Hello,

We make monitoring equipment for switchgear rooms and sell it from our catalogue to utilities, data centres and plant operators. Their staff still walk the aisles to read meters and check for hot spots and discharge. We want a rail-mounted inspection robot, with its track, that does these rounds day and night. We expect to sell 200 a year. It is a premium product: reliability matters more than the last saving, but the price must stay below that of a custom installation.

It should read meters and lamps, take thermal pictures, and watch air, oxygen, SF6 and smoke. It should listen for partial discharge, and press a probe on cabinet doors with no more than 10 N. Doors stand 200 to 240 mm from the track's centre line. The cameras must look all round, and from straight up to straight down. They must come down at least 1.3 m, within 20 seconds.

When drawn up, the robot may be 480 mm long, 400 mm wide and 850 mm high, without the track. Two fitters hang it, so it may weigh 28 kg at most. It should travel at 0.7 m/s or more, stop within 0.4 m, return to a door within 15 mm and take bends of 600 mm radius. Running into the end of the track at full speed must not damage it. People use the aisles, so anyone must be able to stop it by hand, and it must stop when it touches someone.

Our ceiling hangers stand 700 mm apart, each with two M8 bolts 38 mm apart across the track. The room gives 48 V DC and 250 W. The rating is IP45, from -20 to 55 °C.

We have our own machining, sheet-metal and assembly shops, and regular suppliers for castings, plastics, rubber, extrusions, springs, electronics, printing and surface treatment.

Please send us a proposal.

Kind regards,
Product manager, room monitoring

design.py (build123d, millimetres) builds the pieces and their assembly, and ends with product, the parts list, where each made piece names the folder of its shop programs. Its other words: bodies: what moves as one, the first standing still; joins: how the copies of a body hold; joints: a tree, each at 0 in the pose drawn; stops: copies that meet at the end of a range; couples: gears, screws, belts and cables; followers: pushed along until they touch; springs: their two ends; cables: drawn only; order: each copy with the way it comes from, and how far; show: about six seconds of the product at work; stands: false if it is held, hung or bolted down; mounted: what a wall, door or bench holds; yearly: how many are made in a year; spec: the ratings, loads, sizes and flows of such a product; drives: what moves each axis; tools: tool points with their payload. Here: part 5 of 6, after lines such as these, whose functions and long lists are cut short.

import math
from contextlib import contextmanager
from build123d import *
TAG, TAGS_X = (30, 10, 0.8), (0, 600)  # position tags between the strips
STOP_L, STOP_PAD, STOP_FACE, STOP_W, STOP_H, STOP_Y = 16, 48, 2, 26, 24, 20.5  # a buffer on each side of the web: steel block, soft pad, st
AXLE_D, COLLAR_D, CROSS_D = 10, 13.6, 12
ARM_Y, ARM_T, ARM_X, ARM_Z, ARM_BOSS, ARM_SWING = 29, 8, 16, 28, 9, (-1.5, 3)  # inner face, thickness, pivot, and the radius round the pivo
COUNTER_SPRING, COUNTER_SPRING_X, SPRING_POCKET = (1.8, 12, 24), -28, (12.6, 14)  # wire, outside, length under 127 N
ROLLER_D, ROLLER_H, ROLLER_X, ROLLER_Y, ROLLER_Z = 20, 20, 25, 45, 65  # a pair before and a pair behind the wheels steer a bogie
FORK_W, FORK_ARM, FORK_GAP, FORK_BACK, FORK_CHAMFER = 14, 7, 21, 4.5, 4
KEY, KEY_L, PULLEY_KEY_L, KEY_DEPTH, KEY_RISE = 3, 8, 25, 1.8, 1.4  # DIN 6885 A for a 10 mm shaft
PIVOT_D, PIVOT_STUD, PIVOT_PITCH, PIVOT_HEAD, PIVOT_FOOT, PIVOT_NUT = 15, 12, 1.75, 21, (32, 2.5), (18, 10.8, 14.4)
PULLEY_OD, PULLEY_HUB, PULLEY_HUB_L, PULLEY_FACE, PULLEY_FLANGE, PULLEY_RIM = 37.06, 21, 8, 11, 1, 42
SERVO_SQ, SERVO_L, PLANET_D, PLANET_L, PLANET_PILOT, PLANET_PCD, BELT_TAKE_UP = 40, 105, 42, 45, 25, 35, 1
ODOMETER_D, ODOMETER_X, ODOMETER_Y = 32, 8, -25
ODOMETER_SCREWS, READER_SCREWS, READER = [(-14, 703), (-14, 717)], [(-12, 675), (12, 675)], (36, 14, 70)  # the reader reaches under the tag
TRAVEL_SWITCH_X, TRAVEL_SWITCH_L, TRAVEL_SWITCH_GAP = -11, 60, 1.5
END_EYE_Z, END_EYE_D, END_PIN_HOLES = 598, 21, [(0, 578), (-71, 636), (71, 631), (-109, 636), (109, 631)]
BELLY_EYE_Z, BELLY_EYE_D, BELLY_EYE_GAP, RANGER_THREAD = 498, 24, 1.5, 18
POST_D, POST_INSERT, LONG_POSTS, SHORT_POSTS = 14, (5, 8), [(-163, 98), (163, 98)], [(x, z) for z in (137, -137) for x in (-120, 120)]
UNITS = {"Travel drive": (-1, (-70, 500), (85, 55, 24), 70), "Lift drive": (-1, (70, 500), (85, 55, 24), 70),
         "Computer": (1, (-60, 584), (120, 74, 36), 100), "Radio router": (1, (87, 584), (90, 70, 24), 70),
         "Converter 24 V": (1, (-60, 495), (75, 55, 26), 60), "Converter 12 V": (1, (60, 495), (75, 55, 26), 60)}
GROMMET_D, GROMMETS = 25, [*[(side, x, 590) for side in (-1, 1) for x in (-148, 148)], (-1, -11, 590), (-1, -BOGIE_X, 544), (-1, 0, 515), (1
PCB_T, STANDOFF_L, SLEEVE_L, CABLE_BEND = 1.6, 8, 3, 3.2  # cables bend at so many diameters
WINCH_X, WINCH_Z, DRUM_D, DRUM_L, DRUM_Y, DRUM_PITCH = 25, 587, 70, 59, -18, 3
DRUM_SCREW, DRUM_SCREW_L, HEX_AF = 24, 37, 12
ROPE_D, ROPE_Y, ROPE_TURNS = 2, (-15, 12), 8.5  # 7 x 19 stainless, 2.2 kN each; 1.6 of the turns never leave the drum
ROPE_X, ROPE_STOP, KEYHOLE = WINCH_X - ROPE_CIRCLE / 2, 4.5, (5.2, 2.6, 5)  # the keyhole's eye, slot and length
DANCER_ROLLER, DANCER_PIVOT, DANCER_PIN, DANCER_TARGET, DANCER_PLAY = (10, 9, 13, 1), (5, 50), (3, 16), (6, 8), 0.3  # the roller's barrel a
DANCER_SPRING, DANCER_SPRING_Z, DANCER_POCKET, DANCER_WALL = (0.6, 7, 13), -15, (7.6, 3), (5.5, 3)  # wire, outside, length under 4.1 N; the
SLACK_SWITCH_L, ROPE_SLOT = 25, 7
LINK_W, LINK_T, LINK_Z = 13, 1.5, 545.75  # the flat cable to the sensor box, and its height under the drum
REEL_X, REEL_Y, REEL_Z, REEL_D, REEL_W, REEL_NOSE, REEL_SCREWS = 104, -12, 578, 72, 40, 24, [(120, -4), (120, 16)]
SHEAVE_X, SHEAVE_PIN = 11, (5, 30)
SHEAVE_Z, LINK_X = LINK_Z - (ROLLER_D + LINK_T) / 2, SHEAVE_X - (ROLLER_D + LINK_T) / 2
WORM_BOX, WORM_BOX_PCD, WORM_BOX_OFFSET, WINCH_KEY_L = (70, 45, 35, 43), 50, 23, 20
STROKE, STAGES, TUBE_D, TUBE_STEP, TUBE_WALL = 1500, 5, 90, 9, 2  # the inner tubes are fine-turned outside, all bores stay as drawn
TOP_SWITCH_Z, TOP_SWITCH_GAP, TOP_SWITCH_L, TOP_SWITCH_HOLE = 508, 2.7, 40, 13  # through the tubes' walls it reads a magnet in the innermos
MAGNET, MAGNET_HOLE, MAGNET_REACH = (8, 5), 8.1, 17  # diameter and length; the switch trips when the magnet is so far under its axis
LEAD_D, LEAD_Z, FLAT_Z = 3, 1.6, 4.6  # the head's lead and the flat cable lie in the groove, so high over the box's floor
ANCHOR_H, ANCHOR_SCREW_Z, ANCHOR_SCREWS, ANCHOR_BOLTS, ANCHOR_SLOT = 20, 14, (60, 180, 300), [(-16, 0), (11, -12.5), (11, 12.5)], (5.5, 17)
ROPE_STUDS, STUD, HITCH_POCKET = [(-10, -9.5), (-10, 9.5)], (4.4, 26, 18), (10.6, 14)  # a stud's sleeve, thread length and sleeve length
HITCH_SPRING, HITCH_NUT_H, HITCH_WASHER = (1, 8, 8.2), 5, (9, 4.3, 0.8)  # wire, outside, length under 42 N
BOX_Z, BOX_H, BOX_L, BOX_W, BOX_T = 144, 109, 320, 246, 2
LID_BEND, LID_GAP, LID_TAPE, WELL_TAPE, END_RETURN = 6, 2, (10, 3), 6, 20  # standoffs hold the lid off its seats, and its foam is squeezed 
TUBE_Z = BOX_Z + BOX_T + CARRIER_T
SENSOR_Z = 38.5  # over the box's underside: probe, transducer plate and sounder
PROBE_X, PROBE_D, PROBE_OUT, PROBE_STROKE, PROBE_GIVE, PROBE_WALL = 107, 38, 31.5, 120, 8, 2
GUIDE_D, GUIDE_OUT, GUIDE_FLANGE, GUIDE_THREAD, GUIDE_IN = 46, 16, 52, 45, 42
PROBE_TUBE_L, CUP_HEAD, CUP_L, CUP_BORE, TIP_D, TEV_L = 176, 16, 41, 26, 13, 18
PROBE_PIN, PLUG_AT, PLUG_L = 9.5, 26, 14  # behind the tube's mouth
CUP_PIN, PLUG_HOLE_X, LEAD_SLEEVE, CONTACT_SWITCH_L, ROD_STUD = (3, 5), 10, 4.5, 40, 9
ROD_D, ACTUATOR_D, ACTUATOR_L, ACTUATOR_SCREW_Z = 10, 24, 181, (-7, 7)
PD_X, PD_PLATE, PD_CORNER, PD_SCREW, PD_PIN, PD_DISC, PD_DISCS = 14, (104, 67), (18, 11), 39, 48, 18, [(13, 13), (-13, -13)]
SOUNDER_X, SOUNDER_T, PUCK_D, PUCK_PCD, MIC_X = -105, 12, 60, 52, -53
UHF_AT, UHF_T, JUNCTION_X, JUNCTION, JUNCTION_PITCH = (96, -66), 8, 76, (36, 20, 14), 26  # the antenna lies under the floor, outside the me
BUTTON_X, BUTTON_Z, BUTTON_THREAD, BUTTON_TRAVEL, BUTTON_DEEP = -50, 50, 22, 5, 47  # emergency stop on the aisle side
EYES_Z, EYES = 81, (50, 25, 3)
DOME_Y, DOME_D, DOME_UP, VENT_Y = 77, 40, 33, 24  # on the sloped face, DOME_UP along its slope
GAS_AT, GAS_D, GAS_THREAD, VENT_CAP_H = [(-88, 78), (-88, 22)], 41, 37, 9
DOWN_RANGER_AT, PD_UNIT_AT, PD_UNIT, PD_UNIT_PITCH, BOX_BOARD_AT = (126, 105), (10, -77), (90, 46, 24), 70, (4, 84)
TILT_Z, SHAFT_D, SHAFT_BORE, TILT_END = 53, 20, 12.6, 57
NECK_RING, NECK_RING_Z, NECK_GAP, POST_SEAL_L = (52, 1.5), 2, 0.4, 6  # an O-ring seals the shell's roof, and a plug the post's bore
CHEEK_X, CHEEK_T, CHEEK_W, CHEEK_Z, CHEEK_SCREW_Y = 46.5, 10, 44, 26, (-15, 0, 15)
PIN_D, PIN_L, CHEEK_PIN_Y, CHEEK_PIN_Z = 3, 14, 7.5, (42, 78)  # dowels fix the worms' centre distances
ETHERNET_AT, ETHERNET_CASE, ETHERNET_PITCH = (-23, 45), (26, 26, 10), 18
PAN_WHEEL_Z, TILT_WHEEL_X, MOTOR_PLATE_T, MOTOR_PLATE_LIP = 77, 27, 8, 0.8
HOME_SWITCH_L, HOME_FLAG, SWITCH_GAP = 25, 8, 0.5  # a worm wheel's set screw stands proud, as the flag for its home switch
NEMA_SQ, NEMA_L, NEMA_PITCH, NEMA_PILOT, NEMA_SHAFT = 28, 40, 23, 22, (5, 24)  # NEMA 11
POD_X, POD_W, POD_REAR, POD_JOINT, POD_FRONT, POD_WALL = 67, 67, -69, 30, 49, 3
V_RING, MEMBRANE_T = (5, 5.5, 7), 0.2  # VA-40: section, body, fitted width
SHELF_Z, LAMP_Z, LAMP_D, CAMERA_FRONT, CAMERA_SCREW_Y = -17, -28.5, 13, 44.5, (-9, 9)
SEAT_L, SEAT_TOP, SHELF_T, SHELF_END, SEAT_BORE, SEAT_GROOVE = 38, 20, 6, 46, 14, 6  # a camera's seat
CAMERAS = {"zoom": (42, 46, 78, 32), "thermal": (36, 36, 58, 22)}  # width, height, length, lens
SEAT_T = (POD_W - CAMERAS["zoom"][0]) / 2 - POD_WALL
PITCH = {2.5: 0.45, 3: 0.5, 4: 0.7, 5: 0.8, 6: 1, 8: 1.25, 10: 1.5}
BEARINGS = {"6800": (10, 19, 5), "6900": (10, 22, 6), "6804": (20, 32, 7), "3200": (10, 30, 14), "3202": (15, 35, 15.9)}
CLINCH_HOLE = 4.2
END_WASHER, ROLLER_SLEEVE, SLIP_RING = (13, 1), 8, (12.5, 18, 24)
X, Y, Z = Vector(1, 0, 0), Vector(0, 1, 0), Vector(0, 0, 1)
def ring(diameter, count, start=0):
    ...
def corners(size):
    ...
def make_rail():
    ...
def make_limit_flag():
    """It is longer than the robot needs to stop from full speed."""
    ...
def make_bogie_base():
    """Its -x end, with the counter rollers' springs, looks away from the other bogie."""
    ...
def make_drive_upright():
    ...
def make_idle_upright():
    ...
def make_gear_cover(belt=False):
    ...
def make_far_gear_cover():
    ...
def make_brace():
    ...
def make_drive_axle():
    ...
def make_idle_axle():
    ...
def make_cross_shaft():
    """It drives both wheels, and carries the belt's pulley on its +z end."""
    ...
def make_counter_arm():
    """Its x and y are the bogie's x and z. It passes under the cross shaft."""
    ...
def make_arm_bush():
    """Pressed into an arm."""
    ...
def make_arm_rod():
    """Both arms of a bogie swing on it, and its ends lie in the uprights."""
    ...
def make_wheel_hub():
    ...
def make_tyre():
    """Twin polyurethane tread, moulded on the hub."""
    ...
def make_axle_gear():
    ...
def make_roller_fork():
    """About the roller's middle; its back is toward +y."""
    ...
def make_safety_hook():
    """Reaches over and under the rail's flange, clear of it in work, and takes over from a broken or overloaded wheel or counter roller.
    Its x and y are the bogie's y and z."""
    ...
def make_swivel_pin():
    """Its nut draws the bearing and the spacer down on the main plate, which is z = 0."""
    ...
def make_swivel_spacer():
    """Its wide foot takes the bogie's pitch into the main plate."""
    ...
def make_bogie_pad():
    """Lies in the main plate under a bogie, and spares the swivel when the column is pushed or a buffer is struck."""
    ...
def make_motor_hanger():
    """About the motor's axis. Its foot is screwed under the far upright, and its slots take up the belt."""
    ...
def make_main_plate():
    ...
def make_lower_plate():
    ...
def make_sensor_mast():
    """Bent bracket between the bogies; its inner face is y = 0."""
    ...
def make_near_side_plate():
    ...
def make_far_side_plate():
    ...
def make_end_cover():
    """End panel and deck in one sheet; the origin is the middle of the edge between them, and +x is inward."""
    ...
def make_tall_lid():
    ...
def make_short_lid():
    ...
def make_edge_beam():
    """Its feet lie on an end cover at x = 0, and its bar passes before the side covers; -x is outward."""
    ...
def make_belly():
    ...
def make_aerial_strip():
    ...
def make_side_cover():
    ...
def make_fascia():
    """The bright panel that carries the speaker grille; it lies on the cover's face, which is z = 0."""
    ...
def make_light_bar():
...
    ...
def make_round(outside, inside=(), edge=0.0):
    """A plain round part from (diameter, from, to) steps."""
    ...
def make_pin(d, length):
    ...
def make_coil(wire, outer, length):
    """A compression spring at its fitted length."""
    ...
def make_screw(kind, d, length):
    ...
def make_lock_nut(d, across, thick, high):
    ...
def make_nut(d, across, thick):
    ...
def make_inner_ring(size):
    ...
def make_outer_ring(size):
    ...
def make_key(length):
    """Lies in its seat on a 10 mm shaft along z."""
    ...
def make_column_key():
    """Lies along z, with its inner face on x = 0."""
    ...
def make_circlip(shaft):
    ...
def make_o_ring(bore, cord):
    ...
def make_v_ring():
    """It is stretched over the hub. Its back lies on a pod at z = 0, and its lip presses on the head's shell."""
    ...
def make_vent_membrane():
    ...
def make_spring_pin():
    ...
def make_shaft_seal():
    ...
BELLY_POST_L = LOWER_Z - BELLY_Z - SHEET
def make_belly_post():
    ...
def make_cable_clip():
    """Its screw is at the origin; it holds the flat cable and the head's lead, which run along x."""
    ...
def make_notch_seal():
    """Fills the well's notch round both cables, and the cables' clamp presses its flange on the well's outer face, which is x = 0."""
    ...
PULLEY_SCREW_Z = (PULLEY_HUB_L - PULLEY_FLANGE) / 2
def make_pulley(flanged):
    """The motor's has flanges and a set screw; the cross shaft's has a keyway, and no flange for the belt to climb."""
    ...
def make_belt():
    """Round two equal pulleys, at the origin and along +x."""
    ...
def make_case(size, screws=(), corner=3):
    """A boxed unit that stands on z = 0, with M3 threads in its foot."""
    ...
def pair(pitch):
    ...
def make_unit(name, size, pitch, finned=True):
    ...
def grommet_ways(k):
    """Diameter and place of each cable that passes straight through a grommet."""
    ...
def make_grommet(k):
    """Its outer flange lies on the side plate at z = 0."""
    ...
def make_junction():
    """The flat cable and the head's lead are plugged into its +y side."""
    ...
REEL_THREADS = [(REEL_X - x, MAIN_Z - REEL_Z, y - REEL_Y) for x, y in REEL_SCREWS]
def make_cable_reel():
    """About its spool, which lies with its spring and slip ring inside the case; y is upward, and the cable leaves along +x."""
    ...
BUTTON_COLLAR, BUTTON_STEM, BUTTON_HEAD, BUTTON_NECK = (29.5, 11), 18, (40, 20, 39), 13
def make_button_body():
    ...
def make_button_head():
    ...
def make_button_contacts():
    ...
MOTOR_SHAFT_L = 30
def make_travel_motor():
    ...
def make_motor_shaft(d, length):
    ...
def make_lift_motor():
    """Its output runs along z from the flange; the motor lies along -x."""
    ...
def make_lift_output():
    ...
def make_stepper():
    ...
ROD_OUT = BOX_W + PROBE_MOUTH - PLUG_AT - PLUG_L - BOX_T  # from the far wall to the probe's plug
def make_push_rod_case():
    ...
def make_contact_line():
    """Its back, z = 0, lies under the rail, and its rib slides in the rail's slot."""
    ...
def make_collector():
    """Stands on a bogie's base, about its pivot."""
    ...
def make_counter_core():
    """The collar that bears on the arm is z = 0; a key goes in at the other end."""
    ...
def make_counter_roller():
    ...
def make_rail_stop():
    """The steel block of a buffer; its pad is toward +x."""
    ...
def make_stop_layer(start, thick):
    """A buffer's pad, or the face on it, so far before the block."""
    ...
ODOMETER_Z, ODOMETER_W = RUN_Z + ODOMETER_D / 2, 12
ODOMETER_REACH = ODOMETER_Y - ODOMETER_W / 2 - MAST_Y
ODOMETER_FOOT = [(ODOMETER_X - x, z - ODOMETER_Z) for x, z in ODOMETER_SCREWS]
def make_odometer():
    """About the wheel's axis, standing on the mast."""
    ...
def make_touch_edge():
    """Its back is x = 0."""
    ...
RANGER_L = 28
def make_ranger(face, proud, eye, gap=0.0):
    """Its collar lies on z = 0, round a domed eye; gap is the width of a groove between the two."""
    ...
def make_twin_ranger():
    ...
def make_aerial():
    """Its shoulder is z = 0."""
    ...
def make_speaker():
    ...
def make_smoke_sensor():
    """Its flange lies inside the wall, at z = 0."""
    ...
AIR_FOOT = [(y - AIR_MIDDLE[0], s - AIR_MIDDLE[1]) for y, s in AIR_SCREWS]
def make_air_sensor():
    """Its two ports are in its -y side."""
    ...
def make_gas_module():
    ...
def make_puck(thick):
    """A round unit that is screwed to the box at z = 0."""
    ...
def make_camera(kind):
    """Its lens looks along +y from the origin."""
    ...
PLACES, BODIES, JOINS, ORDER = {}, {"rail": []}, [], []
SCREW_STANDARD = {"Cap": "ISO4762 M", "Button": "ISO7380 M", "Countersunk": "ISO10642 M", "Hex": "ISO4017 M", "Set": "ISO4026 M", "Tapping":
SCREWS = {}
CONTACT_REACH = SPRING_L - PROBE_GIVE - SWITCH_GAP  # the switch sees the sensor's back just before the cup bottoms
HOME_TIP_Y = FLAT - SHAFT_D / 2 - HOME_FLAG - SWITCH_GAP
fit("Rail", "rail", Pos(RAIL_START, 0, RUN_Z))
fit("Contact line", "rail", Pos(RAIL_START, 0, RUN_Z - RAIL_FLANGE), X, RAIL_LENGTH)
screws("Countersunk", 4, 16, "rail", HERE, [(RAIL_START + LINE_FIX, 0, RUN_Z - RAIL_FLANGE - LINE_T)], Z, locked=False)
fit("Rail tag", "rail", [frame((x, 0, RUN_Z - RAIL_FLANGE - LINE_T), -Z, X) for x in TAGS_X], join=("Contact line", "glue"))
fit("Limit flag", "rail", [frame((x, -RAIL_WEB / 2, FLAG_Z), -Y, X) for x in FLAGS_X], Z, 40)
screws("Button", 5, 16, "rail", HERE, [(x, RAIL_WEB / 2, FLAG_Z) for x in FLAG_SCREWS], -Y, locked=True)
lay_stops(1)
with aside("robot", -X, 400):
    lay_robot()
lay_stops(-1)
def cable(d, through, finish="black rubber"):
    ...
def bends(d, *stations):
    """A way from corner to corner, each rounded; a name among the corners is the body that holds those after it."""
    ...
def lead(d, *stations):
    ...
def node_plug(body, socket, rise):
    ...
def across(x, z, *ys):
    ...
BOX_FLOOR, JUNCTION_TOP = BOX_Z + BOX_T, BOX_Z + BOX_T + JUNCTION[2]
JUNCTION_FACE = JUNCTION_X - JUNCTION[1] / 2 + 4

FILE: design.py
cable(LINK_T, [("trolley", (REEL_X - REEL_NOSE + 6, 0, LINK_Z), -X), ("trolley", (SHEAVE_X, 0, LINK_Z), -X), ("trolley", (LINK_X, 0, SHEAVE_Z), -Z),
               *bends(LINK_T, "box", (LINK_X, 0, TUBE_Z + ANCHOR_H), (LINK_X, 0, BOX_FLOOR + FLAT_Z), (JUNCTION_FACE, 0, BOX_FLOOR + FLAT_Z))], "grey plastic")
# from the junction: stop button, the box's node board, and the slip ring
lead(3, "box", (80, -6, JUNCTION_TOP), (80, -6, 206), (66, 60, 206), *across(BUTTON_X + 5, 206, 60, BOX_W / 2 - BUTTON_DEEP))
lead(3, "box", (78, 6, JUNCTION_TOP), (78, 6, 192), (62, 68, 192), *node_plug("box", "bus 2", 38.4)[::-1])
lead(LEAD_D, "box", (JUNCTION_FACE, 0, BOX_FLOOR + LEAD_Z), (0, 0, BOX_FLOOR + LEAD_Z), (0, 0, 115), (0, 4, 91))

# the box's node board: smoke sensor, the push rod's potentiometer, contact switch, three rangers, push rod and discharge unit
lead(2.5, "box", *[on_slope(DOME_Y, DOME_UP) + Z * BOX_Z - SLOPE_OUT * depth for depth in (18, 33)], (-115, 108, 217), *node_plug("box", 1, 63.4)[::-1])
lead(2.5, "box", (PROBE_X, 114, BOX_Z + SENSOR_Z + ACTUATOR_D / 2), (PROBE_X, 114, 210), (-16, 114, 210), *node_plug("box", 2, 30)[::-1])
lead(2, "probe", *across(PROBE_X - PLUG_HOLE_X, 182.5, PLUG_AT + CONTACT_SWITCH_L - CONTACT_REACH - PROBE_MOUTH - BOX_W / 2, -78), *across(92.5, 182.5, -66, 62),
     "box", *across(92.5, 236, 62, -40), *across(62, 236, -40, 80), *node_plug("box", 4, 82.4)[::-1])
for end, socket in ((-1, 3), (1, 5)):
    lead(2.5, "box", *[(end * x, y, BOX_Z + EYES_Z) for x, y in ((144, 0), (128, 0), (128, 103))], *node_plug("box", socket, 71.4)[::-1])
lead(3, "box", (*DOWN_RANGER_AT, 172), (*DOWN_RANGER_AT, 203), *node_plug("box", 6, 49.4)[::-1])
lead(3, "box", *node_plug("box", "bridge", 26), *[(x, 114, BOX_Z + SENSOR_Z) for x in (58, PROBE_X - ACTUATOR_D / 2)])
lead(3, "box", *node_plug("box", "bus 1", 40), (-58, 62, 194), (-58, -62, 194), (-20, -65, 194), (-20, -65, 170))
# the discharge unit: the bus on to gas modules and air sensor; UHF antenna, sounder, microphone, transducers, and the probe's sensor with a loop for its stroke
for (x, y), (turn_x, turn_y, z) in zip(GAS_AT, ((-66, -62, 226), (-74, -76, 218))):
    lead(2.5, "box", (x, y, 205), (x, y, z), *across(turn_x, z, y - 25, turn_y), (-11, turn_y, z), (-11, turn_y, 170))
lead(3, "box", *[on_slope(*AIR_MIDDLE) + Z * BOX_Z - SLOPE_OUT * depth for depth in (20, 40)], (-70, -65, 160), (-35, -65, 160))
lead(2.8, "box", (*UHF_AT, BOX_Z), (*UHF_AT, 156), (PD_UNIT_AT[0] + PD_UNIT[0] / 2, UHF_AT[1], 156))
lead(2.8, "box", *across(SOUNDER_X, 182.5, -109, -80), (-70, -80, 160), (-35, -80, 160))
lead(2, "box", *across(MIC_X, 182.5, -116, -92), (-28, -92, 182.5), (-28, -92, 170))
lead(2, "box", *across(27, 195.5, -111, -90), (27, -90, 170))
lead(2, "box", *across(1, 167, -111, -100))
lead(2, "probe tip", (PROBE_X + PLUG_HOLE_X, -134.5, 182.5), "probe", (PROBE_X + PLUG_HOLE_X, -78, 182.5), *across(121.5, 182.5, -66, 62), "box", *across(121.5, 212, 62, -40), (45, -70, 212), (45, -70, 170))

# in the head: from the slip ring to node board and Ethernet switch; steppers and home switches; from the switch through the tilt shaft to the cameras
ETHERNET_Y = -CHEEK_W / 2 - MOTOR_PLATE_T - ETHERNET_CASE[2] / 2
lead(2, "slip ring", (0, 3.5, 69), "head", (0, 21, 69), (4, 21.5, 42), (12, 21, 19), (30, 38, 19), *node_plug("head", "bus 1", 12)[::-1])
lead(2, "slip ring", (0, -3.5, 69), "head", (0, ETHERNET_Y, 69), (0, ETHERNET_Y, 50), (ETHERNET_AT[0] + ETHERNET_CASE[0] / 2, ETHERNET_Y, 50))
lead(2, "head", (-30, -60, 63), (-30, -60, 19), (-30, 38, 19), *node_plug("head", "stepper 2", 12)[::-1])
lead(2, "head", (13, -60, 27), (-8, -60, 27), (-8, -35, 19), (-8, 38, 19), *node_plug("head", "stepper 1", 12)[::-1])
lead(2, "head", *across(0, 85, HOME_TIP_Y - HOME_SWITCH_L, -54), (22, -54, 84), (23, 20, 86), (21, 39, 86), *node_plug("head", 2, 12.4)[::-1])
lead(2, "head", *across(19, 53, HOME_TIP_Y - HOME_SWITCH_L, -56), (26, -56, 78), (26, -15, 79), (30, 39, 87), *node_plug("head", 1, 12.4)[::-1])
for side, camera, port_x, turn_x, rise in ((-1, "zoom", -17, 7, 2), (1, "thermal", -25, -26, -2)):
    middle, rear, groove_x = side * (POD_X + POD_W / 2), CAMERA_FRONT - CAMERAS[camera][2], side * (POD_X + POD_WALL + SEAT_T - SEAT_GROOVE / 2)
    lead(2, "head", (port_x, ETHERNET_Y, ETHERNET_AT[1] - ETHERNET_CASE[1] / 2), (port_x, ETHERNET_Y, 15), (turn_x, 15, 15), (turn_x, 15, TILT_Z + rise),
         "pods", (-8 + 6 * side, 0, TILT_Z + rise), (groove_x, 0, TILT_Z), (groove_x, rear - 26, TILT_Z), *across(middle - 8 * side, TILT_Z, rear - 26, rear))
    low = TILT_Z + LAMP_Z
    lead(2, "pods", (middle, POD_FRONT - 10 + 2 * side, low), (middle, rear - 14, low), (middle, rear - 14, TILT_Z), (middle, rear, TILT_Z))


def placed(name, piece):
    return [place * piece for place in PLACES[name]]


def screwed(name):
    return placed(name, make_screw(*SCREWS[name]))


if __name__ == "__main__":
    assembly = Compound(children=[
        *placed("Rail", make_rail()),  # Rail
        *placed("Contact line", make_contact_line()),  # Contact line
        *placed("Rail tag", make_case(TAG, corner=1)),  # Rail tag
        *placed("Limit flag", make_limit_flag()),  # Limit flag
        *placed("Rail stop", make_rail_stop()),  # Rail stop
        *placed("Stop pad", make_stop_layer(0, STOP_PAD)),  # Stop pad
        *placed("Stop face", make_stop_layer(STOP_PAD, STOP_FACE)),  # Stop face
        *placed("Main plate", make_main_plate()),  # Main plate
        *placed("Winch bracket", make_winch_bracket()),  # Winch bracket
        *placed("Outer ring 6900", make_outer_ring("6900")),  # Outer ring 6900
        *placed("Inner ring 6900", make_inner_ring("6900")),  # Inner ring 6900
        *placed("Winch shaft", make_winch_shaft()),  # Winch shaft
        *placed("Winch key", make_key(WINCH_KEY_L)),  # Winch key
        *placed("Lift motor", make_lift_motor()),  # Lift motor
        *placed("Lift motor output", make_lift_output()),  # Lift motor output
        *placed("Rope drum", make_rope_drum()),  # Rope drum
        *placed("Rope stop", make_round([(ROPE_STOP, 0, ROPE_STOP)], [(ROPE_D, 0, ROPE_STOP)], 0.5)),  # Rope stop
        *placed("Drum nut", make_drum_nut()),  # Drum nut
        *placed("Rope guard", make_rope_guard()),  # Rope guard
        *placed("Slack switch", make_round([(5, -SLACK_SWITCH_L, 0)], edge=0.2)),  # Slack switch
        *placed("Dancer spring", make_coil(*DANCER_SPRING)),  # Dancer spring
        *placed("Dancer arm", make_dancer_arm()),  # Dancer arm
        *placed("Dancer target", make_pin(*DANCER_TARGET)),  # Dancer target
        *placed("Dancer roller", make_dancer_roller()),  # Dancer roller
        *placed("Dancer pin", make_pin(*DANCER_PIN)),  # Dancer pin
        *placed("Dancer pivot", make_pin(*DANCER_PIVOT)),  # Dancer pivot
        *placed("Roller pin", make_pin(*SHEAVE_PIN)),  # Roller pin
        *placed("Cable reel", make_cable_reel()),  # Cable reel
        *placed("Switch nut M8", make_nut(8, 13, 4)),  # Switch nut M8
        *placed("Bogie pad", make_bogie_pad()),  # Bogie pad
        *placed("Bogie base", make_bogie_base()),  # Bogie base
        *placed("Outer ring 3202", make_outer_ring("3202")),  # Outer ring 3202
        *placed("Inner ring 3202", make_inner_ring("3202")),  # Inner ring 3202
        *placed("Swivel pin", make_swivel_pin()),  # Swivel pin
        *placed("Swivel spacer", make_swivel_spacer()),  # Swivel spacer
        *placed("Dowel", make_round([(4, 0, 12)], edge=0.4)),  # Dowel
        *placed("Motor hanger", make_motor_hanger()),  # Motor hanger
        *placed("Drive upright", make_drive_upright()),  # Drive upright
        *placed("Outer ring 3200", make_outer_ring("3200")),  # Outer ring 3200
        *placed("Inner ring 3200", make_inner_ring("3200")),  # Inner ring 3200
        *placed("Drive axle", make_drive_axle()),  # Drive axle
        *placed("Roller fork", make_roller_fork()),  # Roller fork
        *placed("Roller sleeve", make_round([(ROLLER_SLEEVE, -FORK_GAP / 2, FORK_GAP / 2)], [(5.1, -FORK_GAP / 2, FORK_GAP / 2)])),  # Roller sleeve
        *placed("Guide roller", make_round([(ROLLER_D, -ROLLER_H / 2, ROLLER_H / 2)], [(ROLLER_SLEEVE + 0.1, -ROLLER_H / 2, ROLLER_H / 2)], 1)),  # Guide roller
        *placed("Safety hook", make_safety_hook()),  # Safety hook
        *placed("Shaft key", make_key(KEY_L)),  # Shaft key
        *placed("Wheel hub", make_wheel_hub()),  # Wheel hub
        *placed("Tyre", make_tyre()),  # Tyre
        *placed("Cross shaft", make_cross_shaft()),  # Cross shaft
        *placed("Counter spring", make_coil(*COUNTER_SPRING)),  # Counter spring
        *placed("Arm rod", make_arm_rod()),  # Arm rod
        *placed("Counter arm", make_counter_arm()),  # Counter arm
        *placed("Arm bush", make_arm_bush()),  # Arm bush
        *placed("Counter roller core", make_counter_core()),  # Counter roller core
        *placed("Counter roller", make_counter_roller()),  # Counter roller
        *placed("Pulley key", make_key(PULLEY_KEY_L)),  # Pulley key
        *placed("Shaft pulley", make_pulley(flanged=False)),  # Shaft pulley
        *placed("Travel belt", make_belt()),  # Travel belt
        *placed("Axle gear", make_axle_gear()),  # Axle gear
        *placed("Gear cover", make_gear_cover()),  # Gear cover
        *placed("Far gear cover", make_far_gear_cover()),  # Far gear cover
        *placed("Brace", make_brace()),  # Brace
        *placed("Swivel nut", make_lock_nut(PIVOT_STUD, *PIVOT_NUT)),  # Swivel nut
        *placed("Collector", make_collector()),  # Collector
        *placed("Idle upright", make_idle_upright()),  # Idle upright
        *placed("Idle axle", make_idle_axle()),  # Idle axle
        *placed("Travel motor", make_travel_motor()),  # Travel motor
        *placed("Travel motor shaft", make_motor_shaft(AXLE_D, MOTOR_SHAFT_L)),  # Travel motor shaft
        *placed("Motor pulley", make_pulley(flanged=True)),  # Motor pulley
        *placed("Sensor mast", make_sensor_mast()),  # Sensor mast
        *placed("Odometer", make_odometer()),  # Odometer
        *placed("Odometer wheel", make_round([(6, ODOMETER_REACH - 17, ODOMETER_REACH), (ODOMETER_D, ODOMETER_REACH, ODOMETER_REACH + ODOMETER_W)], edge=1)),  # Odometer wheel
        *placed("Tag reader", make_case(READER, pair(2 * READER_SCREWS[1][0]))),  # Tag reader
        *placed("Travel switch", make_round([(8, -TRAVEL_SWITCH_L, 0)], edge=0.3)),  # Travel switch
        *placed("Lower plate", make_lower_plate()),  # Lower plate
        *placed("Near side plate", make_near_side_plate()),  # Near side plate
        *placed("Board standoff", make_round([(CLINCH_HOLE, 0, STANDOFF_L)], [(3, 0, STANDOFF_L)])),  # Board standoff
        *placed("Power board", make_power_board()),  # Power board
        *placed("Node board", make_node_board()),  # Node board
        *placed("Travel drive", make_unit("Travel drive", *UNITS["Travel drive"][2:])),  # Travel drive
        *placed("Lift drive", make_unit("Lift drive", *UNITS["Lift drive"][2:])),  # Lift drive
        *placed("Grommet 1", make_grommet(1)),  # Grommet 1
        *placed("Grommet 2", make_grommet(2)),  # Grommet 2
        *placed("Grommet 3", make_grommet(3)),  # Grommet 3
        *placed("Grommet 4", make_grommet(4)),  # Grommet 4
        *placed("Grommet 5", make_grommet(5)),  # Grommet 5
        *placed("Grommet 6", make_grommet(6)),  # Grommet 6
        *placed("Grommet 7", make_grommet(7)),  # Grommet 7
        *placed("Grommet 8", make_grommet(8)),  # Grommet 8
        *placed("Far side plate", make_far_side_plate()),  # Far side plate
        *placed("Computer", make_unit("Computer", *UNITS["Computer"][2:])),  # Computer
        *placed("Radio router", make_unit("Radio router", *UNITS["Radio router"][2:])),  # Radio router
        *placed("Converter 24 V", make_unit("Converter 24 V", *UNITS["Converter 24 V"][2:])),  # Converter 24 V
        *placed("Converter 12 V", make_unit("Converter 12 V", *UNITS["Converter 12 V"][2:])),  # Converter 12 V
        *placed("Tube 0", make_tube(0)),  # Tube 0
        *placed("Foot band 1", make_foot_band(1)),  # Foot band 1
        *placed("Band pin", make_band_pin()),  # Band pin
        *placed("Column key", make_column_key()),  # Column key
        *placed("Tube 1", make_tube(1)),  # Tube 1
        *placed("Top band 1", make_top_band(1)),  # Top band 1
        *placed("Foot band 2", make_foot_band(2)),  # Foot band 2
        *placed("Tube 2", make_tube(2)),  # Tube 2
        *placed("Top band 2", make_top_band(2)),  # Top band 2
        *placed("Foot band 3", make_foot_band(3)),  # Foot band 3
        *placed("Tube 3", make_tube(3)),  # Tube 3
        *placed("Top band 3", make_top_band(3)),  # Top band 3
        *placed("Foot band 4", make_foot_band(4)),  # Foot band 4
        *placed("Tube 4", make_tube(4)),  # Tube 4
        *placed("Top band 4", make_top_band(4)),  # Top band 4
        *placed("Foot band 5", make_foot_band(5)),  # Foot band 5
        *placed("Tube 5", make_tube(5)),  # Tube 5
        *placed("Top band 5", make_top_band(5)),  # Top band 5
        *placed("Switch magnet", make_round([(MAGNET[0], 0, MAGNET[1])], edge=0.2)),  # Switch magnet
        *placed("Rope anchor", make_rope_anchor()),  # Rope anchor
        *placed("Rope stud", make_round([(4, 0, STUD[1]), (STUD[0], STUD[1], STUD[1] + STUD[2])], edge=0.4)),  # Rope stud
        *placed("Rope spring", make_coil(*HITCH_SPRING)),  # Rope spring
        *placed("Rope washer", make_round([(HITCH_WASHER[0], 0, HITCH_WASHER[2])], [(HITCH_WASHER[1], 0, HITCH_WASHER[2])])),  # Rope washer
        *placed("Rope nut", make_lock_nut(4, 7, 3.2, HITCH_NUT_H)),  # Rope nut
        *placed("Carrier", make_carrier()),  # Carrier
        *placed("Column flange", make_column_flange()),  # Column flange
        *placed("Switch bracket", make_switch_bracket()),  # Switch bracket
        *placed("Limit switch", make_round([(12, -TOP_SWITCH_L, 0)], edge=0.3)),  # Limit switch
        *placed("Switch nut M12", make_nut(12, 18, 6)),  # Switch nut M12
        *placed("End cover", make_end_cover()),  # End cover
        *placed("Clinch nut", make_round([(CLINCH_HOLE, -0.9, 0), (6.3, 0, 1.5)], [(3, -0.9, 1.5)])),  # Clinch nut
        *placed("End ranger", make_ranger(END_EYE_D, 1, END_EYE_D - 1)),  # End ranger
        *placed("Ranger nut", make_nut(RANGER_THREAD, 24, 4)),  # Ranger nut
        *placed("Edge beam", make_edge_beam()),  # Edge beam
        *placed("Touch edge", make_touch_edge()),  # Touch edge
        *placed("Tall lid", make_tall_lid()),  # Tall lid
        *placed("Short lid", make_short_lid()),  # Short lid
        *placed("Tab nut", make_lock_nut(3, 5.5, 2.4, 4)),  # Tab nut
        *placed("Belly post", make_belly_post()),  # Belly post
        *placed("Belly", make_belly()),  # Belly
        *placed("Aerial strip", make_aerial_strip()),  # Aerial strip
        *placed("Aerial", make_aerial()),  # Aerial
        *placed("Aerial nut", make_nut(6, 8, 2)),  # Aerial nut
        *placed("Ranger", make_ranger(BELLY_EYE_D, 3, RANGER_THREAD - 1, BELLY_EYE_GAP)),  # Ranger
        *placed("Side cover", make_side_cover()),  # Side cover
        *placed("Fascia", make_fascia()),  # Fascia
        *placed("Light bar", make_light_bar()),  # Light bar
        *placed("Status lamp", make_case((12, 64, 3), corner=1)),  # Status lamp
        *placed("Speaker", make_speaker()),  # Speaker
        *placed("Long post", make_long_post()),  # Long post
        *placed("Short post", make_short_post()),  # Short post
        *placed("Post insert", make_round([(POST_INSERT[0], -POST_INSERT[1], 0)], [(4, -POST_INSERT[1], 0)])),  # Post insert
        *placed("Cover gasket", make_cover_gasket()),  # Cover gasket
        *placed("Sensor box", make_sensor_box()),  # Sensor box
        *placed("Lid standoff", make_round([(CLINCH_HOLE, 0, BOX_T + LID_GAP)], [(3, 0, BOX_T + LID_GAP)])),  # Lid standoff
        *placed("Left corner seal", make_corner_seal(1)),  # Left corner seal
        *placed("Right corner seal", make_corner_seal(-1)),  # Right corner seal
        *placed("Vent patch", make_round([(10, 0, MEMBRANE_T)])),  # Vent patch
        *placed("Transducer plate", make_transducer_plate()),  # Transducer plate
        *placed("Transducer", make_round([(PD_DISC - 2, -12, -1.5), (PD_DISC + 3.5, -1.5, 0), (PD_DISC, 0, BOX_T + 0.3)])),  # Transducer
        *placed("Microphone", make_round([(9.7, 0, 5)])),  # Microphone
        *placed("Sounder", make_puck(SOUNDER_T)),  # Sounder
        *placed("UHF antenna", make_puck(UHF_T)),  # UHF antenna
        *placed("Air duct", make_air_duct()),  # Air duct
        *placed("Air sensor", make_air_sensor()),  # Air sensor
        *placed("Smoke sensor", make_smoke_sensor()),  # Smoke sensor
        *placed("Twin ranger", make_twin_ranger()),  # Twin ranger
        *placed("Twin ranger nut", make_nut(12, 17, 4)),  # Twin ranger nut
        *placed("Oxygen module", make_gas_module()),  # Oxygen module
        *placed("SF6 module", make_gas_module()),  # SF6 module
        *placed("Vent cap", make_vent_cap()),  # Vent cap
        *placed("Discharge unit", make_unit("Discharge unit", PD_UNIT, PD_UNIT_PITCH)),  # Discharge unit
        *placed("Cable junction", make_junction()),  # Cable junction
        *placed("Stop button body", make_button_body()),  # Stop button body
        *placed("Stop button head", make_button_head()),  # Stop button head
        *placed("Stop button nut", make_round([(29, 0, 6)], [(BUTTON_THREAD, 0, 6)], 0.6)),  # Stop button nut
        *placed("Stop button contacts", make_button_contacts()),  # Stop button contacts
        *placed("Probe guide", make_probe_guide()),  # Probe guide
        *placed("Guide nut", make_nut(GUIDE_THREAD, 52, 6)),  # Guide nut
        *placed("Push rod case", make_push_rod_case()),  # Push rod case
        *placed("Push rod", make_round([(ROD_D, ACTUATOR_L - PROBE_STROKE - 25, ROD_OUT), (6, ROD_OUT, ROD_OUT + ROD_STUD)], edge=0.4)),  # Push rod
        *placed("Probe tube", make_probe_tube()),  # Probe tube
        *placed("Probe plug", make_probe_plug()),  # Probe plug
        *placed("Lead sleeve", make_round([(LEAD_SLEEVE + 0.2, -PLUG_L, 0)], [(2.7, -PLUG_L, 0)])),  # Lead sleeve
        *placed("Contact switch", make_round([(5, -CONTACT_SWITCH_L, 0)], edge=0.2)),  # Contact switch
        *placed("Switch nut M5", make_nut(5, 8, 2.5)),  # Switch nut M5
        *placed("Probe spring", make_probe_spring()),  # Probe spring
        *placed("Probe cup", make_probe_cup()),  # Probe cup
        *placed("TEV sensor", make_round([(CUP_BORE, -2 - TEV_L, -2), (TIP_D - 0.3, -2, 0.3)])),  # TEV sensor
        *placed("Cup pin", make_spring_pin()),  # Cup pin
        *placed("Pan neck", make_pan_neck()),  # Pan neck
        *placed("Neck seal", make_o_ring(*NECK_RING)),  # Neck seal
        *placed("Pan seal", make_shaft_seal()),  # Pan seal
        *placed("Outer ring 6804", make_outer_ring("6804")),  # Outer ring 6804
        *placed("Inner ring 6804", make_inner_ring("6804")),  # Inner ring 6804
        *placed("Pan post", make_pan_post()),  # Pan post
        *placed("Pan spacer", make_pan_spacer()),  # Pan spacer
        *placed("Circlip 20", make_circlip(SHAFT_D)),  # Circlip 20
        *placed("Head plate", make_head_plate()),  # Head plate
        *placed("Worm wheel", make_worm_wheel()),  # Worm wheel
        *placed("Slip ring", make_round([(SLIP_RING[2], -2, 0), (SLIP_RING[0], 0, SLIP_RING[1])], [(5.1, -2, SLIP_RING[1])])),  # Slip ring
        *placed("Slip ring rotor", make_round([(7, -5, -2.1), (5, -2.1, SLIP_RING[1] - 1)])),  # Slip ring rotor
        *placed("Post seal", make_round([(SHAFT_BORE + 1.4, 0, POST_SEAL_L)], [(LEAD_D, 0, POST_SEAL_L)])),  # Post seal
        *placed("Tilt shaft", make_tilt_shaft()),  # Tilt shaft
        *placed("Head pin", make_round([(PIN_D, 0, PIN_L)], edge=0.3)),  # Head pin
        *placed("Cheek", make_cheek()),  # Cheek
        *placed("Motor plate", make_motor_plate()),  # Motor plate
        *placed("Outer ring 6800", make_outer_ring("6800")),  # Outer ring 6800
        *placed("Inner ring 6800", make_inner_ring("6800")),  # Inner ring 6800
        *placed("Worm", make_worm()),  # Worm
        *placed("Stepper", make_stepper()),  # Stepper
        *placed("Stepper shaft", make_motor_shaft(*NEMA_SHAFT)),  # Stepper shaft
        *placed("Ethernet switch", make_unit("Ethernet switch", ETHERNET_CASE, ETHERNET_PITCH, finned=False)),  # Ethernet switch
        *placed("Home switch", make_round([(5, -HOME_SWITCH_L, 0)], edge=0.2)),  # Home switch
        *placed("Board sleeve", make_round([(6, 0, SLEEVE_L)], [(3.2, 0, SLEEVE_L)])),  # Board sleeve
        *placed("Head shell", make_head_shell()),  # Head shell
        *placed("Head flange", make_head_flange()),  # Head flange
        *placed("Zoom pod", make_zoom_pod()),  # Zoom pod
        *placed("Vent membrane", make_vent_membrane()),  # Vent membrane
        *placed("Pod vent", make_pod_vent()),  # Pod vent
        *placed("Camera seat", make_camera_seat()),  # Camera seat
        *placed("Pod hub", make_pod_hub()),  # Pod hub
        *placed("Hub seal", make_v_ring()),  # Hub seal
        *placed("Zoom bezel", make_zoom_bezel()),  # Zoom bezel
        *placed("Zoom window", make_round([(CAMERAS["zoom"][3] + 4, 0, 2)])),  # Zoom window
        *placed("White lamp", make_round([(LAMP_D, -12, 0), (LAMP_D + 3, 0, 1)])),  # White lamp
        *placed("Zoom camera", make_camera("zoom")),  # Zoom camera
        *placed("Thermal pod", make_thermal_pod()),  # Thermal pod
        *placed("Thermal bezel", make_thermal_bezel()),  # Thermal bezel
        *placed("Thermal window", make_round([(CAMERAS["thermal"][3] + 4, 0, 2)])),  # Thermal window
        *placed("Head microphone", make_round([(LAMP_D, -8, 0), (LAMP_D + 3, 0, 1)])),  # Head microphone
        *placed("Thermal camera", make_camera("thermal")),  # Thermal camera
        *placed("Head cap", make_head_cap()),  # Head cap
        *placed("Box well", make_box_well()),  # Box well
        *placed("Notch seal", make_notch_seal()),  # Notch seal
        *placed("Cable clip", make_cable_clip()),  # Cable clip
        *placed("Box lid", make_box_lid()),  # Box lid
        *placed("Lid gasket", make_lid_gasket()),  # Lid gasket
        *placed("Well gasket", make_well_gasket()),  # Well gasket
        *screwed("Button screw M3x6"),  # Button screw M3x6
        *screwed("Button screw M3x6, thread lock"),  # Button screw M3x6, thread lock
        *screwed("Button screw M3x8"),  # Button screw M3x8
        *screwed("Button screw M3x10"),  # Button screw M3x10
        *screwed("Button screw M3x10, thread lock"),  # Button screw M3x10, thread lock
        *screwed("Button screw M3x16"),  # Button screw M3x16
        *screwed("Button screw M4x8"),  # Button screw M4x8
        *screwed("Button screw M4x8, thread lock"),  # Button screw M4x8, thread lock
        *screwed("Button screw M4x10"),  # Button screw M4x10
        *screwed("Button screw M4x10, thread lock"),  # Button screw M4x10, thread lock
        *screwed("Button screw M5x16, thread lock"),  # Button screw M5x16, thread lock
        *screwed("Cap screw M3x10, thread lock"),  # Cap screw M3x10, thread lock
        *screwed("Cap screw M3x14, thread lock"),  # Cap screw M3x14, thread lock
        *screwed("Cap screw M3x25, thread lock"),  # Cap screw M3x25, thread lock
        *screwed("Cap screw M4x12, thread lock"),  # Cap screw M4x12, thread lock
        *screwed("Cap screw M4x16, thread lock"),  # Cap screw M4x16, thread lock
        *screwed("Cap screw M5x12, thread lock"),  # Cap screw M5x12, thread lock
        *screwed("Cap screw M5x16, thread lock"),  # Cap screw M5x16, thread lock
        *screwed("Cap screw M5x20, thread lock"),  # Cap screw M5x20, thread lock
        *screwed("Cap screw M6x20, thread lock"),  # Cap screw M6x20, thread lock
        *screwed("Countersunk screw M2.5x8, thread lock"),  # Countersunk screw M2.5x8, thread lock
        *screwed("Countersunk screw M2.5x12, thread lock"),  # Countersunk screw M2.5x12, thread lock
        *screwed("Countersunk screw M3x12, thread lock"),  # Countersunk screw M3x12, thread lock
        *screwed("Countersunk screw M3x12, nylon patch"),  # Countersunk screw M3x12, nylon patch
        *screwed("Countersunk screw M4x12, thread lock"),  # Countersunk screw M4x12, thread lock
        *screwed("Countersunk screw M4x16"),  # Countersunk screw M4x16
        *screwed("Countersunk screw M4x16, thread lock"),  # Countersunk screw M4x16, thread lock
        *screwed("Countersunk screw M5x16, thread lock"),  # Countersunk screw M5x16, thread lock
        *screwed("Countersunk screw M5x35, thread lock"),  # Countersunk screw M5x35, thread lock
        *screwed("Hex screw M4x16, thread lock"),  # Hex screw M4x16, thread lock
        *screwed("Set screw M3x4, thread lock"),  # Set screw M3x4, thread lock
        *screwed("Set screw M4x5, thread lock"),  # Set screw M4x5, thread lock
        *screwed("Set screw M4x8, thread lock"),  # Set screw M4x8, thread lock
        *screwed("Set screw M4x10, nylon patch"),  # Set screw M4x10, nylon patch
        *screwed("Tapping screw 2.9x9.5"),  # Tapping screw 2.9x9.5
        *screwed("Washer screw M4x8, thread lock"),  # Washer screw M4x8, thread lock
    ])

ALU, SHEET_ALU, EXTRUDED, STEEL, ACETAL = "aluminium 6061-T6", "aluminium 5052-H32", "aluminium 6063-T6", "steel C45", "acetal (POM)"
DARK, BLACK, LIGHT, YELLOW = "#2b282f paint", "#0d0d0f plastic", "#e4e2e6 plastic", "#e8de1e plastic"
MADE = [  # material, finish, pieces
    (ALU, "#232225 anodised aluminium", ["Bogie base", "Drive upright", "Idle upright", "Counter arm", "Motor hanger", "Main plate", "Lower plate", "Winch bracket", "Column flange", "Carrier",
                        "Limit flag", "Edge beam", "Aerial strip", "Probe guide", "Probe tube", "Head flange", "Pan neck", "Head plate", "Cheek", "Motor plate", "Pod hub"]),
    (ALU, "aluminium", ["Wheel hub", "Roller fork", "Rope drum", "Probe plug", "Pan spacer", "Camera seat", "Rope anchor"]),
    (EXTRUDED, "#17171a anodised aluminium", [*[f"Tube {k}" for k in range(STAGES + 1)], "Box well"]),
    (SHEET_ALU, DARK, ["Near side plate", "Far side plate", "End cover", "Tall lid", "Short lid", "Belly", "Sensor box", "Box lid", "Transducer plate", "Sensor mast", "Switch bracket",
                       "Gear cover", "Far gear cover", "Brace", "Pod vent"]),
    ("stainless steel 303", "stainless steel", ["Cross shaft", "Arm rod", "Swivel pin", "Swivel spacer", "Pan post", "Tilt shaft", "Worm"]),
    ("alloy steel 42CrMo4", "nickel", ["Drive axle", "Idle axle"]),
    (STEEL, "blackened steel", ["Axle gear", "Safety hook", "Winch shaft"]),
    ("phosphor bronze", "bronze", ["Arm bush", "Drum nut", "Worm wheel"]),
    ("phenolic laminate", BLACK, [f"{end} band {k}" for end in ("Top", "Foot") for k in range(1, STAGES + 1)]),
    (ACETAL, BLACK, ["Band pin", "Bogie pad", "Dancer roller", "Probe cup", "Vent cap"]),
    ("TPU", YELLOW, ["Tyre"]),
    ("ABS", BLACK, ["Side cover", "Long post", "Short post"]),
    ("ABS", "#fbfbfd plastic", ["Fascia"]),
    ("acrylic", "#19e619 plastic", ["Light bar"]),
    ("ASA", LIGHT, ["Head shell"]),
    ("aluminium A356", "#e4e2e6 paint", ["Zoom pod", "Thermal pod"]),
    ("PA12", DARK, ["Head cap", "Zoom bezel", "Thermal bezel"]),
    ("PA12", "grey plastic", ["Rope guard", "Dancer arm", "Air duct"]),
    ("FR4", "green plastic", ["Power board", "Node board"]),
    ("stainless steel 304", "stainless steel", ["Probe spring"]),
    (EXTRUDED, "aluminium", ["Rail"]),
]


def thread(d, start, end, male=False, pitch=None):
    return {"male": male, "d": d, "pitch": pitch or PITCH[d], "from": list(start), "to": list(end)}


def tapped(points, d=3, depth=7):
    return [thread(d, (x, y, 0), (x, y, depth)) for x, y in points]


def axial(d, z0, z1, male=False, pitch=None):
    return [thread(d, (0, 0, z0), (0, 0, z1), male, pitch)]


def unit(what, material, finish, grams, threads=None, **more):
    return {"bought": what, "material": material, "finish": finish, "grams": grams, **({"threads": threads} if threads else {}), **more}


TRAVEL_MOTOR = "brushless servo gearmotor 48 V 100 W, 2 N m at 430 rpm, planetary gearbox 7:1, encoder, power-off brake"
LIFT_MOTOR = "brushless servo gearmotor 48 V 100 W, 8.6 N m at 50 rpm, worm gearbox 60:1 with hollow output, encoder, power-off brake"
STEPPER = "NEMA stepper motor 11, 28 x 40, D shaft 5, 0.09 N m, 24 V drive 0.7 A"
PUSH_ROD = "inline linear actuator 24 V 12 W, 120 stroke, 60 N, 30 mm/s, with potentiometer and end switches"
ROLLER = "guide roller 20 x 20, polyurethane on two ball bearings, bore 5"
ODOMETER = "measuring wheel 32 mm with incremental encoder 24 V, on a sprung arm"
SLIP_RING_UNIT = "capsule slip ring 12.5 mm, 12 ways of 2 A, for 100 Mbit Ethernet"
COUNTER_ROLLER = "stud roller 28 x 12, polyurethane 95 Shore A on a ball bearing, stud M6 x 8 with thread lock, 250 N"
AXLE_BEARING = "double-row angular contact ball bearing 3200-2RS, 10 x 30 x 14"
SWIVEL_BEARING = "double-row angular contact ball bearing 3202-2RS, 15 x 35 x 15.9"
STOP_BUTTON = "emergency stop button 22 mm, 40 mm head, twist release, 2 NC"

BUFFER = "rail end buffer 66 x 26 x 24, 4 J in 29 mm at 285 N: cellular polyurethane bonded between a steel face and a steel block with M6"
RANGER = "ultrasonic ranger M18, 24 V 1 W, 0.05 to 2 m"
BOUGHT = {
    **{name: {"bought": f"{SCREW_STANDARD[kind]}{d}x{length}", "finish": "blackened steel"} for name, (kind, d, length) in SCREWS.items() if kind in SCREW_STANDARD},
    **{f"{part} ring {size}": {"bought": f"BEARING {size}"} for size in BEARINGS if size.startswith("6") for part in ("Inner", "Outer")},
    "Outer ring 3200": unit(AXLE_BEARING, "bearing steel 100Cr6", "bright steel", 37),
    "Inner ring 3200": unit(AXLE_BEARING, "bearing steel 100Cr6", "bright steel", 14),
    "Outer ring 3202": unit(SWIVEL_BEARING, "bearing steel 100Cr6", "bright steel", 44),
    "Inner ring 3202": unit(SWIVEL_BEARING, "bearing steel 100Cr6", "bright steel", 22),
    "Washer screw M4x8, thread lock": unit("button head screw M4 x 8 with captive washer 13 x 1", "steel", "zinc steel", 2.3, axial(4, 0, -8, True)),
    "Dowel": {"bought": "ISO2338 4x12"},
    "Head pin": {"bought": f"ISO2338 {PIN_D}x{PIN_L}"},
    **{name: {"bought": "ISO2338 {}x{}".format(*size)}
       for name, size in (("Roller pin", SHEAVE_PIN), ("Dancer pivot", DANCER_PIVOT), ("Dancer pin", DANCER_PIN), ("Dancer target", DANCER_TARGET))},
    "Tab nut": {"bought": "ISO10511 M3"},
    "Rope nut": {"bought": "ISO10511 M4"},
    "Rope washer": {"bought": "ISO7089 M4"},
    "Post insert": {"bought": f"INSERT M4x{POST_INSERT[1]}"},
    "Neck seal": {"bought": "ORING {}x{}".format(*NECK_RING)},
    "Switch magnet": {"bought": "MAGNET {}x{}".format(*MAGNET)},  # neodymium N42, magnetised along its axis
    "Swivel nut": {"bought": f"ISO10511 M{PIVOT_STUD}"},
    "Switch nut M8": {"bought": "ISO4035 M8x1"},
    "Switch nut M12": {"bought": "ISO4035 M12x1"},
    "Switch nut M5": {"bought": "ISO4035 M5x0.5"},
    "Cup pin": unit("slotted spring pin ISO 8752 3 x 5", "spring steel", "blackened spring steel", 0.2),
    "Clinch nut": {"bought": "CLINCH M3"},
    "Board standoff": {"bought": f"STANDOFF M3x{STANDOFF_L}"},
    "Lid standoff": {"bought": f"STANDOFF M3x{BOX_T + LID_GAP}"},
    "Hub seal": unit("V-ring VA-40, axial lip seal, nbr", "rubber NBR", "black rubber", 4),
    "Vent membrane": unit("breathing membrane on a polyester backing, 0.2 thick, die-cut, adhesive rim on both faces", "PET", "#1b1b1d plastic", 0.2),
    "Shaft key": unit("parallel key DIN6885 A 3 x 3 x 8, steel C45", STEEL, "bright steel", 0.5),
    "Winch key": unit("parallel key DIN6885 A 3 x 3 x 20, steel C45", STEEL, "bright steel", 1.4),
    "Column key": unit("low parallel key DIN6885-3 A 5 x 3 x 32, stainless", "stainless steel 316", "stainless steel", 3.6),
    "Pulley key": unit("parallel key DIN6885 A 3 x 3 x 25, steel C45", STEEL, "bright steel", 1.7),
    "Circlip 20": unit("shaft circlip DIN 471 20 x 1.2, groove 19 x 1.3", "spring steel", "blackened spring steel", 1.3),
    "Cover gasket": unit("closed-cell EPDM foam tape 6 x 3, self-adhesive", "foam", "black rubber", 4),
    "Lid gasket": unit("closed-cell EPDM foam tape 10 x 3, self-adhesive", "foam", "black rubber", 5),
    "Well gasket": unit("closed-cell EPDM foam tape 6 x 3, self-adhesive, 400 long", "foam", "black rubber", 1),
    **{f"{hand} corner seal": unit(f"MS polymer seam sealant, black, 3 ml for a {hand.lower()} corner", "silicone", "black rubber", 4) for hand in ("Left", "Right")},
    "Vent patch": unit("breathing membrane patch 10 mm, self-adhesive", "PET", "#1b1b1d plastic", 0.03),
    "Post seal": unit("split sealing plug 14 x 6 for a 3 mm cable, EPDM", "rubber EPDM", "black rubber", 0.8),
    "Notch seal": unit("flanged slit sealing insert 15 x 7 for a flat and a round cable, EPDM", "rubber EPDM", "black rubber", 0.3),
    "Pan seal": unit("rotary shaft seal 24 x 35 x 5, type A, nbr", "rubber", "black rubber", 4),
    **{f"Grommet {k}": unit("multi-hole split grommet IP65 for a 25 mm hole, 2 mm panel, EPDM, ways " + " + ".join(f"{d:g}" for d, _ in sorted(grommet_ways(k))),
                            "rubber EPDM", "black rubber", 4, flexible=True) for k in range(1, len(GROMMETS) + 1)},
    "Lead sleeve": unit("rubber cable sleeve 2.7 x 4.7, 14 long", "rubber", "black rubber", 0.2),
    "Cable clip": unit("screw-down clamp for a 13 mm flat cable, nylon", "pa6", BLACK, 1),
    "Board sleeve": unit("round spacer M3 x 3, bore 3.2, outside 6, nylon", "pa6", "natural white nylon", 0.07),
    "Belly post": unit("male-female hexagon standoff M4 x 60 + 6, 7 across flats, brass", "brass", "nickel", 21,
                       axial(4, 0, 10) + axial(4, BELLY_POST_L, BELLY_POST_L + 6, True)),
    "Ranger nut": unit("thin panel nut M18x1, hexagon 24, 4 thick, brass", "brass", "nickel", 8.7, axial(RANGER_THREAD, 0, 4, pitch=1)),
    "Twin ranger nut": unit("thin panel nut M12x1, hexagon 17, 4 thick, brass", "brass", "nickel", 4.6, axial(12, 0, 4, pitch=1)),
    "Aerial nut": unit("thin panel nut M6x0.75, hexagon 8, 2 thick, brass", "brass", "nickel", 0.5, axial(6, 0, 2, pitch=0.75)),
    "Guide nut": unit("thin gland nut M45x1.5, hexagon 52, 6 thick, nylon", "pa6", BLACK, 5, axial(GUIDE_THREAD, 0, 6, pitch=1.5)),
    "Rope stop": unit("swaged stop 4.5 x 4.5 for 2 mm wire rope", "stainless steel 316", "stainless steel", 0.5),
    "Rope stud": unit("swage stud M4 for 2 mm wire rope", "stainless steel 316", "stainless steel", 4.5, axial(4, 0, STUD[1], True)),
    "Rope spring": unit("compression spring 1 x 8, free length 15.6, 4.5 active coils, ends ground, 5.7 N/mm", "stainless spring steel 301", "stainless steel", 0.9),
    "Counter spring": unit("compression spring 1.8 x 12, free length 35, 7.5 active coils, ends ground, 11.5 N/mm", "stainless spring steel 301", "stainless steel", 6),
    "Motor pulley": unit("timing pulley HTD 5M, 24 teeth, 9 mm belt, two flanges, bore 10", "aluminium 6061", "aluminium", 38,
                         [thread(4, (AXLE_D / 2, 0, PULLEY_SCREW_Z), (PULLEY_HUB / 2, 0, PULLEY_SCREW_Z))]),
    "Shaft pulley": unit("timing pulley HTD 5M, 24 teeth, 9 mm belt, no flanges, bore 10 with keyway", "aluminium 6061", "#232225 anodised aluminium", 31),
    "Travel belt": unit("timing belt round-tooth HTD 5M, 9 wide, endless, 300 long, 60 teeth", "rubber", "black rubber", 10, flexible=True),
    "Travel motor": unit(TRAVEL_MOTOR, "steel", BLACK, 960, tapped(ring(PLANET_PCD, 4, 45), 4, -9)),
    "Travel motor shaft": unit(TRAVEL_MOTOR, "steel", "bright steel", 30),
    "Lift motor": unit(LIFT_MOTOR, "aluminium", BLACK, 1350, tapped(ring(WORM_BOX_PCD, 4, 45), 5, 9)),
    "Lift motor output": unit(LIFT_MOTOR, "steel", "bright steel", 80),
    "Stepper": unit(STEPPER, "steel", "blackened steel", 140, tapped(corners((NEMA_PITCH,) * 2), 2.5, -5)),
    "Stepper shaft": unit(STEPPER, "steel", "bright steel", 7),
    "Push rod case": unit(PUSH_ROD, "aluminium", "aluminium", 190, tapped([(0, z) for z in ACTUATOR_SCREW_Z], 4, 8)),
    "Push rod": unit(PUSH_ROD, "aluminium", "stainless steel", 40, axial(6, ROD_OUT, ROD_OUT + ROD_STUD, True)),
    "Roller sleeve": unit(ROLLER, "steel", "bright steel", 5),
    "Guide roller": unit(ROLLER, "TPU", YELLOW, 9),
    "Counter roller core": unit(COUNTER_ROLLER, "steel", "bright steel", 14, axial(6, 0, -ARM_T, True)),
    "Counter roller": unit(COUNTER_ROLLER, "TPU", BLACK, 11),
    "Odometer": unit(ODOMETER, "aluminium", BLACK, 55, tapped(ODOMETER_FOOT)),
    "Odometer wheel": unit(ODOMETER, "TPU", YELLOW, 15),
    "Slip ring": unit(SLIP_RING_UNIT, "ABS", BLACK, 6),
    "Slip ring rotor": unit(SLIP_RING_UNIT, "ABS", BLACK, 1),
    "Contact line": unit("sliding contact line, two copper strips in a PVC carrier with a T-rib, 48 V 25 A", "PVC", "grey plastic", 335),
    "Rail tag": unit("RFID tag 13.56 MHz for metal surfaces, 30 x 10, self-adhesive", "PET", "white plastic", 0.4),
    "Rail stop": unit(BUFFER, "steel", "blackened steel", 75, axial(6, 0, 15)),
    "Stop pad": unit(BUFFER, "foam", BLACK, 9),
    "Stop face": unit(BUFFER, "steel", "blackened steel", 9.5),
    "Collector": unit("current collector, two sprung copper-graphite shoes, 48 V 25 A", "PA6-GF30", BLACK, 30),
    "Tag reader": unit("RFID tag reader 13.56 MHz, 24 V 1 W, RS-485", "ABS", BLACK, 40, tapped(pair(2 * READER_SCREWS[1][0]))),
    "Cable reel": unit("spring reel with 2.2 m of flat cable 13 x 1.5 and slip ring: 4 ways of 3 A, 2 signal pairs, 100 Mbit Ethernet; pull 2 N", "PA6-GF30", BLACK, 190,
                       [thread(4, spot, Vector(spot) - Y * 10) for spot in REEL_THREADS]),
    "Cable junction": unit("junction box with keyed sockets for a flat cable and three leads", "ABS", "grey plastic", 14, tapped(pair(JUNCTION_PITCH))),
    "Ethernet switch": unit("three-port Ethernet switch 100 Mbit, 24 V 0.5 W, passing 24 V to its ports", "ABS", BLACK, 9, tapped(pair(ETHERNET_PITCH))),
    "Slack switch": unit("inductive proximity switch M5x0.5, 25 long, 24 V, 1.5 mm, normally open", "stainless steel 304", "stainless steel", 4, axial(5, 0, -SLACK_SWITCH_L, True, 0.5)),
    "Dancer spring": unit("compression spring 0.6 x 7, free length 23, 10.5 active coils, ends ground, 0.41 N/mm", "stainless spring steel 301", "stainless steel", 0.6),
    "Stop button body": unit(STOP_BUTTON, "pa6", BLACK, 14, axial(BUTTON_THREAD, -BUTTON_NECK, -0.5, True, 1.5)),
    "Stop button head": unit(STOP_BUTTON, "pa6", "red plastic", 14),
    "Stop button nut": unit("mounting ring M22x1.5, 29 across, 6 thick, nylon", "pa6", "grey plastic", 4, axial(BUTTON_THREAD, 0, 6, pitch=1.5)),
    "Stop button contacts": unit(STOP_BUTTON, "pa6", "grey plastic", 28),
    "Travel switch": unit("inductive proximity switch M8x1, 60 long, 24 V, 3 mm on all metals, normally closed", "stainless steel 304", "stainless steel", 17,
                          axial(8, 0, -TRAVEL_SWITCH_L, True, 1)),
    "Limit switch": unit("magnetic proximity switch M12x1, 40 long, 24 V, trips at 1 mT of either pole, normally closed", "stainless steel 304", "stainless steel", 20,
                         axial(12, 0, -TOP_SWITCH_L, True, 1)),
    "Home switch": unit("inductive proximity switch M5x0.5, 25 long, 24 V, 1.5 mm", "stainless steel 304", "stainless steel", 4, axial(5, 0, -HOME_SWITCH_L, True, 0.5)),
    "Contact switch": unit("inductive proximity switch M5x0.5, 40 long, 24 V, 1.5 mm", "stainless steel 304", "stainless steel", 5, axial(5, 0, -CONTACT_SWITCH_L, True, 0.5)),
    "Touch edge": unit("safety touch edge 350 mm, normally closed, self-adhesive", "rubber EPDM", "black rubber", 98),
    "End ranger": unit("time-of-flight ranger M18, 24 V 1 W", "PBT-GF30", "#1b1b1d plastic", 18, axial(RANGER_THREAD, 0, -RANGER_L, True, 1)),
    "Ranger": unit(RANGER, "brass", "nickel", 30, axial(RANGER_THREAD, 0, -RANGER_L, True, 1)),
    "Twin ranger": unit("twin-eye ultrasonic ranger, 24 V 1 W, M12 stem", "ABS", "#4a4a4e plastic", 12, axial(12, 0, -16, True, 1)),
    "Aerial": unit("rod aerial for 5G and Wi-Fi, with SMA bulkhead", "ABS", BLACK, 8, axial(6, 0, 13, True, 0.75)),
    "Speaker": unit("oval speaker 84 x 32, 8 ohm 3 W, with a waterproof cone", "steel", BLACK, 40),
    "Status lamp": unit("two-colour LED status lamp strip, 24 V 1.5 W", "PC", "white plastic", 4),
    "Travel drive": unit("servo drive 48 V, 5 A lasting, 12 A peak, CAN, brake output, safe torque off", "aluminium", BLACK, 160, tapped(pair(UNITS["Travel drive"][3]))),
    "Lift drive": unit("servo drive 48 V, 5 A lasting, 12 A peak, CAN, brake output, safe torque off", "aluminium", BLACK, 160, tapped(pair(UNITS["Lift drive"][3]))),
    "Computer": unit("fanless computer 12 V 15 W with Ethernet switch, CAN, RS-485 and audio amplifier", "aluminium", "grey paint", 380, tapped(pair(UNITS["Computer"][3]))),
    "Radio router": unit("5G and Wi-Fi router 12 V 6 W", "aluminium", "grey paint", 170, tapped(pair(UNITS["Radio router"][3]))),
    "Converter 24 V": unit("DC converter 48 V to 24 V, 100 W", "aluminium", "aluminium", 170, tapped(pair(UNITS["Converter 24 V"][3]))),
    "Converter 12 V": unit("DC converter 48 V to 12 V, 60 W", "aluminium", "aluminium", 160, tapped(pair(UNITS["Converter 12 V"][3]))),
    "Transducer": unit("ultrasonic discharge transducer 40 kHz, 18 mm", "aluminium", "#4a7fb5 plastic", 6),
    "TEV sensor": unit("transient earth voltage sensor 3 to 100 MHz, 26 mm, with a steel back", "PC", "#e8803c plastic", 18),
    "UHF antenna": unit("UHF discharge antenna 300 to 1500 MHz for metal surfaces, 60 mm, in a sealed radome", "ABS", BLACK, 35, tapped(ring(PUCK_PCD, 3, 90), depth=6)),
    "Sounder": unit("warning sounder 60 mm, 24 V 0.5 W, sealed", "ABS", "grey plastic", 25, tapped(ring(PUCK_PCD, 3, 90), depth=6)),
    "Discharge unit": unit("partial discharge detector for TEV, ultrasonic and UHF, 24 V 3 W, RS-485", "aluminium", "aluminium", 130, tapped(pair(PD_UNIT_PITCH))),
    "Microphone": unit("electret microphone 9.7 x 5", "aluminium", "aluminium", 0.8),
    "Air sensor": unit("air sensor for temperature, humidity and dust, with its own fan, 24 V 1 W, RS-485", "ABS", "grey plastic", 70, tapped(AIR_FOOT)),
    "Smoke sensor": unit("smoke sensor with a 40 mm dome, 24 V 0.2 W", "ABS", "#a9a9ab plastic", 20),
    "Oxygen module": unit("gas module 41 x 67 for oxygen, 24 V 0.3 W", "aluminium", "aluminium", 35, axial(GAS_THREAD, 0, -8, True, 1)),
    "SF6 module": unit("gas module 41 x 67 for SF6, 24 V 0.5 W", "aluminium", "aluminium", 35, axial(GAS_THREAD, 0, -8, True, 1)),
    "Zoom camera": unit("zoom block camera 2688 x 1520, 4.8 to 120 mm, 24 V 4 W, Ethernet", "aluminium", BLACK, 210,
                        [thread(3, (0, y - CAMERA_FRONT, -CAMERAS["zoom"][1] / 2), (0, y - CAMERA_FRONT, 6 - CAMERAS["zoom"][1] / 2)) for y in CAMERA_SCREW_Y]),
    "Thermal camera": unit("thermal camera 256 x 192, 7 mm lens, 24 V 2 W, Ethernet", "aluminium", BLACK, 110,
                           [thread(3, (0, y - CAMERA_FRONT, -CAMERAS["thermal"][1] / 2), (0, y - CAMERA_FRONT, 6 - CAMERAS["thermal"][1] / 2)) for y in CAMERA_SCREW_Y]),
    "Zoom window": unit("glass window 36 x 2", "glass", "clear", 5),
    "Thermal window": unit("germanium window 26 x 2", "glass", "#30343c plastic", 5.6),
    "White lamp": unit("white LED lamp 13 mm, 24 V 1 W", "aluminium", "clear", 3),
    "Head microphone": unit("sealed electret microphone 13 mm", "aluminium", BLACK, 3),
}
PIECES = {name: {"folder": name.lower().replace(" ", "_"), "material": material, "finish": finish} for material, finish, names in MADE for name in names}
PIECES["Rope drum"]["threads"] = axial(DRUM_SCREW, -DRUM_SCREW_L, -5, True, DRUM_PITCH)
